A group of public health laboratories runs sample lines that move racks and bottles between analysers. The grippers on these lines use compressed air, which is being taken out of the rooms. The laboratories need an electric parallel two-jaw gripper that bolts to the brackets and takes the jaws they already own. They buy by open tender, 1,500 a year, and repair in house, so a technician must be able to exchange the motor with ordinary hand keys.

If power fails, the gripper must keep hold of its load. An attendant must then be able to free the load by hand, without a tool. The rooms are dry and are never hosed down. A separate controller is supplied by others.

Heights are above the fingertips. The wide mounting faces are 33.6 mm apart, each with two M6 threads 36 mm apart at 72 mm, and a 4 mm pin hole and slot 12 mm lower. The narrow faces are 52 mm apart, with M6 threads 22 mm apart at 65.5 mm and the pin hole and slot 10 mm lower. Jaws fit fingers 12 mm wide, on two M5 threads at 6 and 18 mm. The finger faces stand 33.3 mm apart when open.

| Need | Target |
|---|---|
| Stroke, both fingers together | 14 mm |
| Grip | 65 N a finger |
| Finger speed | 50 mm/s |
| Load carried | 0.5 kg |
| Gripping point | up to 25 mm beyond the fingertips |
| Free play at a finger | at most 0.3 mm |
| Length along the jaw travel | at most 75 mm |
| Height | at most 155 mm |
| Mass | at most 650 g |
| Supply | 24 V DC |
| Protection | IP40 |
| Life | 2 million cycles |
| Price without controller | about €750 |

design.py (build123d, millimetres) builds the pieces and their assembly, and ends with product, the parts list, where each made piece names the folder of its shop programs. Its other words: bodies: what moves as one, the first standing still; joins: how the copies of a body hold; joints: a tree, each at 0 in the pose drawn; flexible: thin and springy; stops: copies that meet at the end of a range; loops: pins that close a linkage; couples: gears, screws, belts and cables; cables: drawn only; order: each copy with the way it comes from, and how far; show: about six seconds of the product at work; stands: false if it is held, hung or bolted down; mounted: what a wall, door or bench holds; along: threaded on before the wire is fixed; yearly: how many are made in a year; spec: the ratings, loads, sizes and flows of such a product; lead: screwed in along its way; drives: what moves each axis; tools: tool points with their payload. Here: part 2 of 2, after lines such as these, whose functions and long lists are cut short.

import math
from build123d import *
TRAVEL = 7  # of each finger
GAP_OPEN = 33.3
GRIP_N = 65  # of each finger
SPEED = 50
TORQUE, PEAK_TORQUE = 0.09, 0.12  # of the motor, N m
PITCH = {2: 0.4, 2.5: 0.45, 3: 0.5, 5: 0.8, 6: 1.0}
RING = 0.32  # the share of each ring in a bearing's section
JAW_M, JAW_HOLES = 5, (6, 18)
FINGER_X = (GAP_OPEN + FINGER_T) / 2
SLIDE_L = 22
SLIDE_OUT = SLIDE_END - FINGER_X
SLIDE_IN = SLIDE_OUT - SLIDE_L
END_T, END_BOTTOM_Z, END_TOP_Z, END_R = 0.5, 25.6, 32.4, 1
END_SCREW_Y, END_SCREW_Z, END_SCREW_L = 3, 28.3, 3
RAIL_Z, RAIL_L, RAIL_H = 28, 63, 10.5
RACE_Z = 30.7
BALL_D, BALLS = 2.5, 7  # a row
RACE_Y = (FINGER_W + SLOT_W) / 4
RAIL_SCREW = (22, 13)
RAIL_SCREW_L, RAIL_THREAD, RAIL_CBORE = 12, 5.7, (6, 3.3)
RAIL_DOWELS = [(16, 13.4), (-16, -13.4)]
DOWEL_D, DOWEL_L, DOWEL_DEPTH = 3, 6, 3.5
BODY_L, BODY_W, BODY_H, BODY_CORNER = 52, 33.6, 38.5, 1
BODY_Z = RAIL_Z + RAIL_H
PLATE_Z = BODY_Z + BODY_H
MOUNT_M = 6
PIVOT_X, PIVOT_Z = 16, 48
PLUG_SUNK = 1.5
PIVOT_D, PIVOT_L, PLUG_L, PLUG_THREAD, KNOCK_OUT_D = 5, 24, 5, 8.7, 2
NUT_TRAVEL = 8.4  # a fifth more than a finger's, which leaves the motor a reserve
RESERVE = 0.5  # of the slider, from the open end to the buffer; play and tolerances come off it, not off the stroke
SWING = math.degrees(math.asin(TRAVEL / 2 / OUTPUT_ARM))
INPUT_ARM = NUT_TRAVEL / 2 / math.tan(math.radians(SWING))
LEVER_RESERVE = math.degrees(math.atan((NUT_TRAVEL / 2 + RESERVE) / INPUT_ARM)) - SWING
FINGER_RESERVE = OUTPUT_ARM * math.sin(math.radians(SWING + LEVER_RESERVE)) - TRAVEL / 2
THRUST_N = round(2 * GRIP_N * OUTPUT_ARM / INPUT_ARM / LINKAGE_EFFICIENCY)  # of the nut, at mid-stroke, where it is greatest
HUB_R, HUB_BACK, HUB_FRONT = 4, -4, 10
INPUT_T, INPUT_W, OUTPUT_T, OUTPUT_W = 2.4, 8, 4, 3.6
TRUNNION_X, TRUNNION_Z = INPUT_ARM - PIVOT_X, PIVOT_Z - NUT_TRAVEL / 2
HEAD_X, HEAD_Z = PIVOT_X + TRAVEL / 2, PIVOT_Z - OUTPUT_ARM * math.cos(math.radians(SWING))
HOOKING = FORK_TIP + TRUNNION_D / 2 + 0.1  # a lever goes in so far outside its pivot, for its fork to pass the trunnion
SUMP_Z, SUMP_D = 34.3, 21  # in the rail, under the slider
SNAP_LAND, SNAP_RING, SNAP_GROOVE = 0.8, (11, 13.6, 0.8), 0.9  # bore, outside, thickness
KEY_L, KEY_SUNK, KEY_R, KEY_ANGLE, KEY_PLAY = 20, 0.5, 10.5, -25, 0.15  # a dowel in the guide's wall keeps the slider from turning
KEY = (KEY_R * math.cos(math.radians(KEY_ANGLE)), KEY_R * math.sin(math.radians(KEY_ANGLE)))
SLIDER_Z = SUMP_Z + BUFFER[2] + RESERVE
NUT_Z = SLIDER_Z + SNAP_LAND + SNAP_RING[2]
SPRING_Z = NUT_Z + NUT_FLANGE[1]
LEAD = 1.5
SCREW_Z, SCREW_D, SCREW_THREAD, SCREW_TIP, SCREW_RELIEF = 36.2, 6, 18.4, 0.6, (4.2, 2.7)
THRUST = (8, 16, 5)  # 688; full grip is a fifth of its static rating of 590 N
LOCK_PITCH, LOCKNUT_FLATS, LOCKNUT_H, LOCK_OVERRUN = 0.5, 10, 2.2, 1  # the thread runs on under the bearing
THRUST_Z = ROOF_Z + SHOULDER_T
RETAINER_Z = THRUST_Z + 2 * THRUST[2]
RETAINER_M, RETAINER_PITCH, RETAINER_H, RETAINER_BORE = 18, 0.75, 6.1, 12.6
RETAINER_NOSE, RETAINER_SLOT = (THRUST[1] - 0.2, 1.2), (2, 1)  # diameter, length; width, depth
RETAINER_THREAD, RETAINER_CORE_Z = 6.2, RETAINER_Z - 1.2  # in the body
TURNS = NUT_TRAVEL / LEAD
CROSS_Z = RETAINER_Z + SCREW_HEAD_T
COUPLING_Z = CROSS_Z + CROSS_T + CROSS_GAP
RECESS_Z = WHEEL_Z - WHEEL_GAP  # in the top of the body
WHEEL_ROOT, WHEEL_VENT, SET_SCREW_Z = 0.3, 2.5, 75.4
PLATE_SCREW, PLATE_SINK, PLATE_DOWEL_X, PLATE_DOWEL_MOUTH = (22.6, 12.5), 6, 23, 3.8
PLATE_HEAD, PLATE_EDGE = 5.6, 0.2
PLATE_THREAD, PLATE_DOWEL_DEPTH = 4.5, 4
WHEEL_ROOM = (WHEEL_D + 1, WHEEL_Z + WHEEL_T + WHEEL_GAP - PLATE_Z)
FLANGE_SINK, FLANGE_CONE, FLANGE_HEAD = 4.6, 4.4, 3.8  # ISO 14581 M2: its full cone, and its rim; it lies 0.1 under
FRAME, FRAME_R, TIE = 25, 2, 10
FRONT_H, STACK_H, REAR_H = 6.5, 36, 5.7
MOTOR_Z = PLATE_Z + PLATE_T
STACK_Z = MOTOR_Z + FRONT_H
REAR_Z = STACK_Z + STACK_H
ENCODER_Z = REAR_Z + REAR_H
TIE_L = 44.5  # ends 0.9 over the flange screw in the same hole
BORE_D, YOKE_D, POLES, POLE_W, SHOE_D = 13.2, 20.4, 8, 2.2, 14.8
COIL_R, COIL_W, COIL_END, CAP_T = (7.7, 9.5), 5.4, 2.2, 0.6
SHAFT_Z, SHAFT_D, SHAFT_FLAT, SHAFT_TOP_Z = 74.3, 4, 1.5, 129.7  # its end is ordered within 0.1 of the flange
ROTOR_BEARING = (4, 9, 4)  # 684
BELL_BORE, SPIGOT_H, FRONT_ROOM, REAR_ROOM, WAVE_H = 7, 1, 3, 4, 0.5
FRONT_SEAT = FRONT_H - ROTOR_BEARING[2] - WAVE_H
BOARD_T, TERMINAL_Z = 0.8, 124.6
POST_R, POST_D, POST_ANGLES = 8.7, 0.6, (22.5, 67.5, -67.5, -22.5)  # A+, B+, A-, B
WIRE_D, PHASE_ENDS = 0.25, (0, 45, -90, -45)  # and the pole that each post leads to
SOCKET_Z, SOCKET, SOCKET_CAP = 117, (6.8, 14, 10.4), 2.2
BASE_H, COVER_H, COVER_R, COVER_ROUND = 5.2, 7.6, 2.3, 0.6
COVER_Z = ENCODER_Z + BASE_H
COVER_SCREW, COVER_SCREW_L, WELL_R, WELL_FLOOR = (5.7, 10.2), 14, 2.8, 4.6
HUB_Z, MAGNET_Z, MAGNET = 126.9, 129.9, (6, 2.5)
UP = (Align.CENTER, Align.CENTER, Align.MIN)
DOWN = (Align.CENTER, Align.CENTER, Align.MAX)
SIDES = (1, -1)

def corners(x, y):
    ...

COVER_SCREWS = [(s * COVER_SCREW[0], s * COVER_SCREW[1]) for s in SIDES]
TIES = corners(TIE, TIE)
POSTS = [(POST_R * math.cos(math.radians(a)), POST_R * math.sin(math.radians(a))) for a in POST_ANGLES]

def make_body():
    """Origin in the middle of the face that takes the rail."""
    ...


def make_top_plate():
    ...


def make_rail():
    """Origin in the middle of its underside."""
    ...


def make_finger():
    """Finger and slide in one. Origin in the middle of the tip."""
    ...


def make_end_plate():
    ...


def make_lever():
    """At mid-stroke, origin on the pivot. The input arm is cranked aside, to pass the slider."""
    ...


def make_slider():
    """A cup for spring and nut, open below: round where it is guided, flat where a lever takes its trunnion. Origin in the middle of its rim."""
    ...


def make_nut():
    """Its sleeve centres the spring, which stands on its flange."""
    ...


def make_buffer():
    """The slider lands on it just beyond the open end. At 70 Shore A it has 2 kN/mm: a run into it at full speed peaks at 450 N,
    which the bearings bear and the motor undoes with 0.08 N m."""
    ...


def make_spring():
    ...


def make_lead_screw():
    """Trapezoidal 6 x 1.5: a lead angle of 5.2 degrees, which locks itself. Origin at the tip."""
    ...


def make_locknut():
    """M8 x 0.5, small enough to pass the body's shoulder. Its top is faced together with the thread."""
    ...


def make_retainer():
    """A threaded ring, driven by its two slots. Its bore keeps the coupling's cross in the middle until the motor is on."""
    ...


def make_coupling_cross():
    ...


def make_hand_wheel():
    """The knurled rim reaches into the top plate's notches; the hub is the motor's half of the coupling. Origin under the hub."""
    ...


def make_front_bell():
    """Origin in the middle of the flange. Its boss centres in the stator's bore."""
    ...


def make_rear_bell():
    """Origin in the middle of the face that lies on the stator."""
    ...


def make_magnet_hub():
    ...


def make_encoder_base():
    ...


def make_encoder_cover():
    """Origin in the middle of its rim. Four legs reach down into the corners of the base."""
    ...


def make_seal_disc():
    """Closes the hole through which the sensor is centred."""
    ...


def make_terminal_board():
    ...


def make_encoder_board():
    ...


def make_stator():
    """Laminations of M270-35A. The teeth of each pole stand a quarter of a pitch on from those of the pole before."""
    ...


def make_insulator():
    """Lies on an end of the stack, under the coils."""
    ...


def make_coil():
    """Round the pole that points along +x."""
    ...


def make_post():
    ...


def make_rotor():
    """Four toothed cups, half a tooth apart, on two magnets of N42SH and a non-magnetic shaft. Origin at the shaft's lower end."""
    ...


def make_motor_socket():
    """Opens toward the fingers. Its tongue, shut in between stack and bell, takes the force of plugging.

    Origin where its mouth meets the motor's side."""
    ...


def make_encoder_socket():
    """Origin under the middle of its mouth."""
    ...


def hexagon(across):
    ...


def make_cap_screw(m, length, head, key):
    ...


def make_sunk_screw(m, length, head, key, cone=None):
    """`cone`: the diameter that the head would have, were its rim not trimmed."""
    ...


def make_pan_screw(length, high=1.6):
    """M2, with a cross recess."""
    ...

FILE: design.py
def make_set_screw(m, length):
    with BuildPart() as screw:
        Cylinder(m / 2, length, align=DOWN)
        chamfer(screw.edges().group_by(Axis.Z)[0], min(0.12 * m, 0.6))
        extrude(hexagon(m / 2), -0.39 * length, mode=Mode.SUBTRACT)
    return screw.part


def make_pin(d, length, edge=None):
    with BuildPart() as pin:
        Cylinder(d / 2, length, align=UP)
        chamfer(pin.edges().filter_by(GeomType.CIRCLE), edge or d / 10)
    return pin.part


def make_ball():
    with BuildPart() as ball:
        Sphere(BALL_D / 2)
    return ball.part


def make_ring(bore, outside, width):
    with BuildPart() as ring:
        Cylinder(outside / 2, width, align=UP)
        Hole(bore / 2, width)
    return ring.part


def make_snap_ring():
    with BuildPart() as ring:
        Cylinder(SNAP_RING[1] / 2, SNAP_RING[2], align=UP)
        Hole(SNAP_RING[0] / 2, SNAP_RING[2])
        Box(4, SNAP_RING[1], SNAP_RING[2], align=(Align.CENTER, Align.MIN, Align.MIN), mode=Mode.SUBTRACT)
    return ring.part


def ball_track(bore, outside, width, play):
    with BuildPart(mode=Mode.PRIVATE) as track:
        with BuildSketch(Plane.XZ):
            with Locations((bore / 2 + (RING + 0.14) * (outside - bore) / 2, width / 2)):
                Circle((outside - bore) / 8 + play)
        revolve(axis=Axis.Z)
    return track.part


def make_inner_ring(bore, outside, width):
    track = ball_track(bore, outside, width, 0.02)
    with BuildPart() as ring:
        Cylinder((bore + RING * (outside - bore)) / 2, width, align=UP)
        Hole(bore / 2, width)
        add(track, mode=Mode.SUBTRACT)
    return ring.part


def make_outer_ring(bore, outside, width):
    """With balls and shields, which lie below its faces."""
    balls = ball_track(bore, outside, width, 0)
    with BuildPart() as ring:
        Cylinder(outside / 2, width, align=UP)
        Hole((bore + RING * (outside - bore)) / 2 + 0.05, width)
        with Locations((0, 0, 0), (0, 0, width)):
            Hole((outside - RING * (outside - bore)) / 2, 0.3)
        add(balls)
    return ring.part


if __name__ == "__main__":
    finger, end_plate, lever, ball = make_finger(), make_end_plate(), make_lever(), make_ball()
    end_screw, tie_screw, cover_screw = make_pan_screw(END_SCREW_L, 1.3), make_pan_screw(TIE_L), make_pan_screw(COVER_SCREW_L)
    rail_screw = make_cap_screw(3, RAIL_SCREW_L, 5.5, 2.5)
    plate_screw, flange_screw = make_sunk_screw(2.5, 6, PLATE_HEAD, 1.5), make_sunk_screw(2, 4, FLANGE_HEAD, 1.3, FLANGE_CONE)
    pivot_pin, dowel = make_pin(PIVOT_D, PIVOT_L, 0.8), make_pin(DOWEL_D, DOWEL_L)
    plug, coil, insulator, post = make_set_screw(MOUNT_M, PLUG_L), make_coil(), make_insulator(), make_post()
    thrust_in, thrust_out = make_inner_ring(*THRUST), make_outer_ring(*THRUST)
    rotor_in, rotor_out = make_inner_ring(*ROTOR_BEARING), make_outer_ring(*ROTOR_BEARING)

    halves = [Rot(0, 0, 0), Rot(0, 0, 180)]  # right, left
    ends = [Plane((FINGER_X + x, 0, END_SCREW_Z), (0, s, 0), (s, 0, 0)).location for s, x in zip(SIDES, (SLIDE_OUT, SLIDE_IN))]
    along_y = Rot(-90, 0, 0)
    ball_gap = (SLIDE_L - BALLS * BALL_D) / (BALLS + 1)  # together more than half the travel, so that the rows roll
    first_ball = FINGER_X + SLIDE_IN + ball_gap + BALL_D / 2

    assembly = Compound(children=[
        Pos(0, 0, BODY_Z) * make_body(),  # Body-1
        Pos(0, 0, PLATE_Z) * make_top_plate(),  # Top plate-1
        Pos(0, 0, RAIL_Z) * make_rail(),  # Rail-1
        *[h * Pos(FINGER_X, 0, 0) * finger for h in halves],  # Finger
        *[h * e * end_plate for h in halves for e in ends],  # End plate
        *[h * e * Pos(s * END_SCREW_Y, 0, END_T) * end_screw for h in halves for e in ends for s in SIDES],  # End screw
        *[h * Pos(first_ball + k * (BALL_D + ball_gap), s * RACE_Y, RACE_Z) * ball for h in halves for s in SIDES for k in range(BALLS)],  # Ball
        *[Pos(x, y, RAIL_Z + RAIL_CBORE[1]) * Rot(180, 0, 0) * rail_screw for x, y in corners(*RAIL_SCREW)],  # Rail screw
        *[Pos(x, y, BODY_Z + DOWEL_DEPTH - DOWEL_L) * dowel for x, y in RAIL_DOWELS],  # Dowel
        *[Pos(s * PLATE_DOWEL_X, 0, PLATE_Z - PLATE_DOWEL_DEPTH) * dowel for s in SIDES],  # Dowel
        *[h * Pos(PIVOT_X, 0, PIVOT_Z) * Rot(0, -SWING, 0) * lever for h in halves],  # Lever
        *[Pos(s * PIVOT_X, PLUG_SUNK + PLUG_L - BODY_W / 2, PIVOT_Z) * along_y * pivot_pin for s in SIDES],  # Pivot pin
        *[Pos(s * PIVOT_X, PLUG_SUNK - BODY_W / 2, PIVOT_Z) * Rot(90, 0, 0) * plug for s in SIDES],  # Pivot set screw
        Pos(*KEY, BODY_Z + KEY_SUNK) * make_pin(DOWEL_D, KEY_L),  # Key pin-1
        Pos(0, 0, SUMP_Z) * make_buffer(),  # Buffer-1
        Pos(0, 0, SLIDER_Z) * make_slider(),  # Slider-1
        Pos(0, 0, NUT_Z) * make_nut(),  # Nut-1
        Pos(0, 0, SPRING_Z) * make_spring(),  # Spring-1
        Pos(0, 0, SLIDER_Z + SNAP_LAND) * make_snap_ring(),  # Snap ring-1
        Pos(0, 0, SCREW_Z) * make_lead_screw(),  # Lead screw-1
        *[Pos(0, 0, THRUST_Z + k * THRUST[2]) * thrust_in for k in (0, 1)],  # Screw bearing inner ring
        *[Pos(0, 0, THRUST_Z + k * THRUST[2]) * thrust_out for k in (0, 1)],  # Screw bearing outer ring
        Pos(0, 0, THRUST_Z - LOCKNUT_H) * make_locknut(),  # Locknut-1
        Pos(0, 0, RETAINER_Z) * make_retainer(),  # Retainer-1
        Pos(0, 0, CROSS_Z) * make_coupling_cross(),  # Coupling cross-1
        Pos(0, 0, COUPLING_Z) * make_hand_wheel(),  # Hand wheel-1
        Pos(SHAFT_FLAT + 4, 0, SET_SCREW_Z) * Rot(0, 90, 0) * make_set_screw(2.5, 4),  # Wheel set screw-1
        *[Pos(x, y, MOTOR_Z - (PLATE_SINK - PLATE_HEAD) / 2) * plate_screw for x, y in corners(*PLATE_SCREW)],  # Plate screw
        *[Pos(x, y, PLATE_Z + WHEEL_ROOM[1] + (FLANGE_SINK - FLANGE_CONE) / 2) * Rot(180, 0, 0) * flange_screw for x, y in TIES],  # Flange screw
        Pos(0, 0, MOTOR_Z) * make_front_bell(),  # Front bell-1
        Pos(0, 0, STACK_Z) * make_stator(),  # Stator-1
        *[Pos(0, 0, z) * Rot(a, 0, 0) * insulator for z, a in ((STACK_Z, 180), (REAR_Z, 0))],  # Insulator
        *[Pos(0, 0, STACK_Z) * Rot(0, 0, k * 360 / POLES) * coil for k in range(POLES)],  # Coil
        *[Pos(x, y, REAR_Z + 0.1) * post for x, y in POSTS],  # Winding post
        Pos(0, 0, SHAFT_Z) * make_rotor(),  # Rotor-1
        *[Pos(0, 0, z) * rotor_in for z in (STACK_Z - ROTOR_BEARING[2], REAR_Z)],  # Motor bearing inner ring
        *[Pos(0, 0, z) * rotor_out for z in (STACK_Z - ROTOR_BEARING[2], REAR_Z)],  # Motor bearing outer ring
        Pos(0, 0, MOTOR_Z + FRONT_SEAT) * make_ring(7.2, 8.8, WAVE_H),  # Wave washer-1
        Pos(0, 0, TERMINAL_Z) * make_terminal_board(),  # Terminal board-1
        Pos(FRAME / 2, 0, SOCKET_Z) * make_motor_socket(),  # Motor socket-1
        Pos(0, 0, REAR_Z) * make_rear_bell(),  # Rear bell-1
        *[Pos(x, y, ENCODER_Z) * tie_screw for x, y in TIES],  # Tie screw
        Pos(0, 0, HUB_Z) * make_magnet_hub(),  # Magnet hub-1
        Pos(0, 0, MAGNET_Z) * make_pin(*MAGNET, 0.2),  # Magnet-1
        Pos(0, 0, ENCODER_Z) * make_encoder_base(),  # Encoder base-1
        Pos(0, 0, COVER_Z) * make_encoder_board(),  # Encoder board-1
        Pos(FRAME / 2, 0, COVER_Z + BOARD_T) * make_encoder_socket(),  # Encoder socket-1
        Pos(0, 0, COVER_Z) * make_encoder_cover(),  # Encoder cover-1
        *[Pos(x, y, COVER_Z + WELL_FLOOR) * cover_screw for x, y in COVER_SCREWS],  # Cover screw
        Pos(0, 0, COVER_Z + COVER_H) * make_seal_disc(),  # Seal disc-1
    ])


def copies(name, *numbers):
    return [f"{name}-{n}" for n in numbers]


def made(folder, material, finish, **more):
    return {"folder": folder, "material": material, "finish": finish, **more}


def thread(male, d, pitch, z0, z1, at=(0, 0)):
    return {"male": male, "d": d, "pitch": pitch, "from": [*at, z0], "to": [*at, z1]}


def put(names, way, travel):
    return {"put": names, "from": way, "travel": travel}


def finger_steps(n, s):
    """A finger slides into its end of the rail; its balls follow, and the outer plate shuts them in."""
    first = 2 * BALLS * (n - 1) + 1
    return [
        {"group": f"finger {n}", "steps": [
            {"put": [f"Finger-{n}"]},
            put([f"End plate-{2 * n}"], [-s, 0, 0], 5),
            put(copies("End screw", 4 * n - 1, 4 * n), [-s, 0, 0], 6)]},
        put([f"@finger {n}"], [s, 0, 0], 28),
        *[put(copies("Ball", first + k, first + k + BALLS), [s, 0, 0], 25) for k in range(BALLS)],
        put([f"End plate-{2 * n - 1}"], [s, 0, 0], 5),
        put(copies("End screw", 4 * n - 3, 4 * n - 2), [s, 0, 0], 6)]


def lever_steps(n, s):
    """A lever goes in beside its place, hooks its fork on the trunnion, and swings up against the roof of its pocket, where its pin finds it."""
    aside = INPUT_ARM + HOOKING - math.hypot(INPUT_ARM, NUT_TRAVEL / 2)
    return [
        {"put": [f"Lever-{n}"], "turn": {"at": [-s * TRUNNION_X, 0, TRUNNION_Z], "axis": [0, s, 0], "angle": SWING}, "path": [[s * aside, 0, 0], [0, 0, -20]]},
        put([f"Pivot pin-{n}"], [0, -1, 0], 33),
        put([f"Pivot set screw-{n}"], [0, -1, 0], 9)]


def finger_body(n):
    return [f"Finger-{n}", *copies("End plate", 2 * n - 1, 2 * n), *copies("End screw", *range(4 * n - 3, 4 * n + 1)),
            *copies("Ball", *range(2 * BALLS * (n - 1) + 1, 2 * BALLS * n + 1))]


def wire(radius, z, start, end):
    """Winding wire that lies round the motor's axis, over the ends of the coils."""
    way = math.copysign(1, end - start)
    angles = [math.radians(start + (end - start) * k / 2) for k in range(3)]
    return {"d": WIRE_D, "finish": "copper",
            "through": [["frame", [radius * math.cos(a), radius * math.sin(a), z], [-way * math.sin(a), way * math.cos(a), 0]] for a in angles]}


def of_motor(material, finish, grams, **more):
    return {"bought": MOTOR, "material": material, "finish": finish, "grams": grams, **more}


MOTOR = "hybrid stepper motor with incremental encoder, 25 mm frame, 1.8 degrees, two phases of 1 A and 3.7 ohms, 24 or 48 V, 0.12 N m"
MOTOR_COPIES = [
    *[f"{name}-1" for name in ("Front bell", "Stator", "Rotor", "Wave washer", "Terminal board", "Motor socket", "Rear bell", "Magnet hub", "Magnet",
                               "Encoder base", "Encoder board", "Encoder socket", "Encoder cover", "Seal disc")],
    *[copy for name in ("Insulator", "Motor bearing inner ring", "Motor bearing outer ring", "Cover screw") for copy in copies(name, 1, 2)],
    *copies("Coil", *range(1, POLES + 1)), *copies("Winding post", 1, 2, 3, 4), *copies("Tie screw", 1, 2, 3, 4)]
ABOVE, BELOW = [0, 0, 1], [0, 0, -1]
X, Y, Z = [1, 0, 0], [0, 1, 0], [0, 0, 1]

product = {
    "name": "Electric parallel gripper, 14 mm stroke, 65 N",
    "yearly": 1500,
    "pieces": {
        "Body": made("body", "aluminium 6063-T6", "aluminium",
                     threads=[thread(False, RETAINER_M, RETAINER_PITCH, RECESS_Z - BODY_Z, RECESS_Z - RETAINER_THREAD - BODY_Z)]),
        "Top plate": made("top_plate", "aluminium 6061-T6", "aluminium"),
        "Rail": made("rail", "stainless steel 420", "stainless steel"),
        "Finger": made("finger", "stainless steel 420", "stainless steel"),
        "End plate": made("end_plate", "stainless steel 304", "stainless steel"),
        "Lever": made("lever", "stainless steel 420", "stainless steel"),
        "Slider": made("slider", "stainless steel 420", "stainless steel"),
        "Nut": made("nut", "phosphor bronze", "bronze"),
        "Spring": made("spring", "spring steel", "blackened steel"),
        "Buffer": made("buffer", "rubber NBR", "black rubber"),
        "Lead screw": made("lead_screw", "stainless steel 303", "stainless steel",
                           threads=[thread(True, THRUST[0], LOCK_PITCH, THRUST_Z - LOCKNUT_H - SCREW_Z, THRUST_Z + LOCK_OVERRUN - SCREW_Z)]),
        "Locknut": made("locknut", "stainless steel 303", "stainless steel", threads=[thread(False, THRUST[0], LOCK_PITCH, 0, LOCKNUT_H)]),
        "Retainer": made("retainer", "stainless steel 303", "stainless steel", threads=[thread(True, RETAINER_M, RETAINER_PITCH, RETAINER_NOSE[1], RETAINER_H)]),
        "Coupling cross": made("coupling_cross", "acetal (POM)", "black plastic"),
        "Hand wheel": made("hand_wheel", "stainless steel 303", "stainless steel"),
        # The parts of the motor, which comes built and tested from its maker
        "Front bell": of_motor("aluminium", "#14161e paint", 9, threads=[thread(False, 2, PITCH[2], 0, FRONT_H, at) for at in TIES]),
        "Rear bell": of_motor("aluminium", "#14161e paint", 7),
        "Stator": of_motor("electrical steel", "#3c3d46 paint", 94),
        "Insulator": of_motor("PA6", "white plastic", 0.2),
        "Coil": of_motor("copper", "copper", 1.2),
        "Winding post": of_motor("brass", "brass", 0.01),
        "Rotor": of_motor("steel", "steel", 33),
        "Motor bearing inner ring": of_motor("steel", "steel", 0.3),
        "Motor bearing outer ring": of_motor("steel", "steel", 0.7),
        "Wave washer": of_motor("spring steel", "blackened steel", 0.02),
        "Tie screw": of_motor("steel", "zinc steel", 1.2),
        "Terminal board": of_motor("FR4", "green plastic", 0.4),
        "Motor socket": of_motor("PA6", "#cfdfc0 plastic", 0.8),
        "Magnet hub": of_motor("brass", "brass", 1),
        "Magnet": of_motor("steel", "chrome", 0.5),
        "Encoder base": of_motor("PBT-GF30", "#181b26 plastic", 1.8),
        "Encoder board": of_motor("FR4", "green plastic", 1),
        "Encoder socket": of_motor("brass", "#d9c9a0 nickel", 0.5),
        "Encoder cover": of_motor("PBT-GF30", "#181b26 plastic", 2.4),
        "Cover screw": of_motor("steel", "blackened steel", 0.4),
        "Seal disc": of_motor("PET", "#dfe2f0 plastic", 0.07),
        # A pair with contact seals, matched back to back: clamped, it has a light preload and no end play
        "Screw bearing inner ring": {"bought": "BEARING 688"},
        "Screw bearing outer ring": {"bought": "BEARING 688"},
        "Ball": {"bought": "BALL 2.5"},
        "Pivot pin": {"bought": "hardened dowel pin ISO 8734, 5 m6 x 24", "material": "bearing steel 100Cr6", "finish": "steel", "grams": 3.7},
        "Dowel": {"bought": "ISO2338 3x6"},
        "Key pin": {"bought": "ISO2338 3x20"},
        "Snap ring": {"bought": "retaining ring for a 13 mm bore, flat wire 1.3 x 0.8", "material": "spring steel", "finish": "blackened steel", "grams": 0.3, "flexible": True},
        "End screw": {"bought": "JIS B1111 binding head screw M2x3", "material": "stainless steel", "finish": "stainless steel", "grams": 0.2,
                      "threads": [thread(True, 2, PITCH[2], 0, -END_SCREW_L)]},
        "Rail screw": {"bought": "ISO4762 M3x12"},
        "Plate screw": {"bought": "ISO10642 M2.5x6", "finish": "stainless steel"},
        "Flange screw": {"bought": "countersunk screw ISO 14581, M2x4", "material": "steel", "finish": "blackened steel", "grams": 0.1,
                         "threads": [thread(True, 2, PITCH[2], -1.2, -4)]},
        "Pivot set screw": {"bought": "ISO4026 M6x5", "finish": "blackened steel"},
        "Wheel set screw": {"bought": "ISO4026 M2.5x4", "finish": "blackened steel"},
    },
    "bodies": {
        "frame": ["Body-1"],
        "spindle": ["Rotor-1", "Hand wheel-1", "Wheel set screw-1", "Magnet hub-1", "Magnet-1", "Coupling cross-1", "Lead screw-1", "Locknut-1",
                    *copies("Motor bearing inner ring", 1, 2), *copies("Screw bearing inner ring", 1, 2)],
        "slider": ["Slider-1", "Nut-1", "Spring-1", "Snap ring-1"],
        "right lever": ["Lever-1"],
        "left lever": ["Lever-2"],
        "right finger": finger_body(1),
        "left finger": finger_body(2),
    },
    "joins": [
        *[[pin, "Body-1", "press"] for pin in (*copies("Dowel", 1, 2, 3, 4), "Key pin-1")],
        ["Snap ring-1", "Slider-1", "snap"],
        ["Buffer-1", "Rail-1", "glue"],
        # Medium thread locker, where a thread turns with the screw, shakes with the fingers, or is only drawn snug
        ["Locknut-1", "Lead screw-1", "glue"],
        ["Retainer-1", "Body-1", "glue"],
        ["Wheel set screw-1", "Hand wheel-1", "glue"],
        *[[plug, "Body-1", "glue"] for plug in copies("Pivot set screw", 1, 2)],
        *[[f"End screw-{n}", f"Finger-{(n + 3) // 4}", "glue"] for n in range(1, 9)],
    ],
    "joints": [
        {"name": "motor", "type": "hinge", "on": "frame", "moves": "spindle", "at": [0, 0, THRUST_Z], "axis": BELOW, "range": [-360 * RESERVE / LEAD, 360 * TURNS]},
        {"name": "nut", "type": "slide", "on": "frame", "moves": "slider", "at": [0, 0, TRUNNION_Z], "axis": Z, "range": [-RESERVE, NUT_TRAVEL]},
        {"name": "right lever", "type": "hinge", "on": "frame", "moves": "right lever", "at": [PIVOT_X, 0, PIVOT_Z], "axis": Y, "range": [-LEVER_RESERVE, 2 * SWING]},
        {"name": "left lever", "type": "hinge", "on": "frame", "moves": "left lever", "at": [-PIVOT_X, 0, PIVOT_Z], "axis": [0, -1, 0], "range": [-LEVER_RESERVE, 2 * SWING]},
        {"name": "right finger", "type": "slide", "on": "frame", "moves": "right finger", "at": [FINGER_X, 0, RACE_Z], "axis": [-1, 0, 0], "range": [-FINGER_RESERVE, TRAVEL]},
        {"name": "left finger", "type": "slide", "on": "frame", "moves": "left finger", "at": [-FINGER_X, 0, RACE_Z], "axis": X, "range": [-FINGER_RESERVE, TRAVEL]},
    ],
    "couples": [{"follows": "nut", "drive": "motor", "ratio": LEAD / 360, "between": ["Nut-1", "Lead screw-1"]}],
    "loops": [
        loop for s, side in zip(SIDES, ("right", "left")) for loop in (
            {"type": "slot", "between": [f"{side} lever", "slider"], "at": [-s * TRUNNION_X, s * (HUB_FRONT - INPUT_T / 2), TRUNNION_Z], "axis": Y, "along": [s * INPUT_ARM, 0, NUT_TRAVEL / 2]},
            {"type": "slot", "between": [f"{side} finger", f"{side} lever"], "at": [s * HEAD_X, 0, HEAD_Z], "axis": Y, "along": Z})
    ],
    "stops": [
        {"joint": "nut", "at": -RESERVE, "between": ["Slider-1", "Buffer-1"]},
        {"joint": "nut", "at": NUT_TRAVEL, "between": ["Slider-1", "Body-1"]},
    ],
    # Screw, slider, levers and balls take a lithium grease without solid lubricant, which gives the thread a friction
    # of 0.10 to 0.15. With 0.005 N m of drag from the bearings' seals and preload, full grip asks 0.075 N m of the motor
    # at 0.12, and its rated torque at 0.16. Without power, that drag keeps the screw locked down to a friction of 0.075.
    # The controller homes against the buffer, at gripping speed and half current.
    "drives": [{"joint": "motor", "by": ["Stator-1", "Rotor-1"], "rated": TORQUE, "peak": PEAK_TORQUE, "speed": 360 * TURNS * SPEED / TRAVEL, "brake": False}],
    "tools": [{"on": "Finger-1", "at": [GAP_OPEN / 2, 0, sum(JAW_HOLES) / 2], "payload_kg": 0.5}],
    # The controller stands apart; its cables end at the two sockets, and nothing inside the body is wired.
    # Motor rail: 24 V DC from the controller, chopped by its two bridges to 1 A a phase. It comes in at the motor
    #   socket (A+, B+, A-, B-; 2 A a pin) and goes over the terminal board to the four posts. Wire of 0.25 leads
    #   from each post to a coil, and links every second coil into a phase.
    # Encoder rail: 5 V, 0.2 A from the controller, at the encoder socket, which is soldered to the encoder board.
    #   A and B go back through the same socket, as pairs from two line drivers.
    # There is no brake, fan or limit switch. The stop button cuts the motor rail in the controller; the screw holds.
    "cables": [
        *[wire(POST_R, REAR_Z + COIL_END + WIRE_D / 2, post, pole) for post, pole in zip(POST_ANGLES, PHASE_ENDS)],
        *[wire(radius, STACK_Z - COIL_END - WIRE_D / 2, first + k * 90, first + k * 90 + 90)
          for radius, first in zip((COIL_R[0] + 0.4, COIL_R[1] - 0.4), PHASE_ENDS) for k in range(3)],
    ],
    "order": [
        {"put": ["Body-1"]},
        put(copies("Dowel", 1, 2), BELOW, 8),
        put(copies("Dowel", 3, 4), ABOVE, 8),
        put(["Key pin-1"], BELOW, 22),
        {"group": "slider", "steps": [  # upside down; the nut is pressed 0.9 against the spring while the ring goes in
            {"put": ["Slider-1"]},
            put(["Spring-1"], BELOW, 15),
            put(["Nut-1"], BELOW, 10),
            put(["Snap ring-1"], BELOW, 3)]},
        put(["@slider"], BELOW, 14),
        {"group": "screw", "steps": [
            {"put": ["Lead screw-1"]},
            *[put([f"Screw bearing inner ring-{n}", f"Screw bearing outer ring-{n}"], BELOW, 36) for n in (2, 1)],
            put(["Locknut-1"], BELOW, 26)]},
        {**put(["@screw"], ABOVE, 44), "lead": LEAD, "at": [0, 0, SCREW_Z]},
        put(["Retainer-1"], ABOVE, 12),
        *lever_steps(1, 1),
        *lever_steps(2, -1),
        # The levers' round heads find the chamfered pockets, and draw the fingers into place from 2 mm off.
        {"group": "guide", "steps": [{"put": ["Rail-1"]}, put(["Buffer-1"], ABOVE, 6), *finger_steps(1, 1), *finger_steps(2, -1)]},
        put(["@guide"], BELOW, 15),
        put(copies("Rail screw", 1, 2, 3, 4), BELOW, 18),
        put(["Coupling cross-1"], ABOVE, 8),
        # The wheel's jaws lie in line with its set screw; turned by its rim, it drops them into the cross.
        {"group": "motor", "steps": [
            {"put": MOTOR_COPIES},
            put(["Top plate-1"], BELOW, 8),
            put(copies("Flange screw", 1, 2, 3, 4), BELOW, 10),
            put(["Hand wheel-1"], BELOW, 6),
            put(["Wheel set screw-1"], X, 16)]},
        put(["@motor"], ABOVE, 10),
        put(copies("Plate screw", 1, 2, 3, 4), ABOVE, 8),
    ],
    "show": [
        {"move": {"motor": 360 * TURNS}, "seconds": 1.5},
        {"move": {"motor": 0}, "seconds": 1.2},
        {"move": {"motor": 180 * TURNS}, "seconds": 0.8},
        {"move": {"motor": 300 * TURNS}, "seconds": 1.3, "steady": True},
        {"move": {"motor": 0}, "seconds": 1.2},
    ],
    "stands": False,
    "mounted": ["Body-1"],
    "spec": {
        "size": [66, BODY_W, 140.7], "grams": 580, "volts": 24, "ip": 40,
        "mates": [["Body-1", f"M{MOUNT_M}"], ["Finger-1", f"M{JAW_M}"], ["Finger-2", f"M{JAW_M}"]],
        "work": [{"drive": "motor", "by": "motor", "out": out, "travel": travel, "newtons": newtons, "rated": 1000 * TORQUE}
                 for out, travel, newtons in (("right finger", TRAVEL, GRIP_N), ("left finger", TRAVEL, GRIP_N), ("nut", NUT_TRAVEL, THRUST_N))],
        "loads": [{"on": f"Finger-{n}", "newtons": GRIP_N, "way": [s, 0, 0], "at": [s * GAP_OPEN / 2, 0, sum(JAW_HOLES) / 2]} for n, s in zip((1, 2), SIDES)],
    },
}
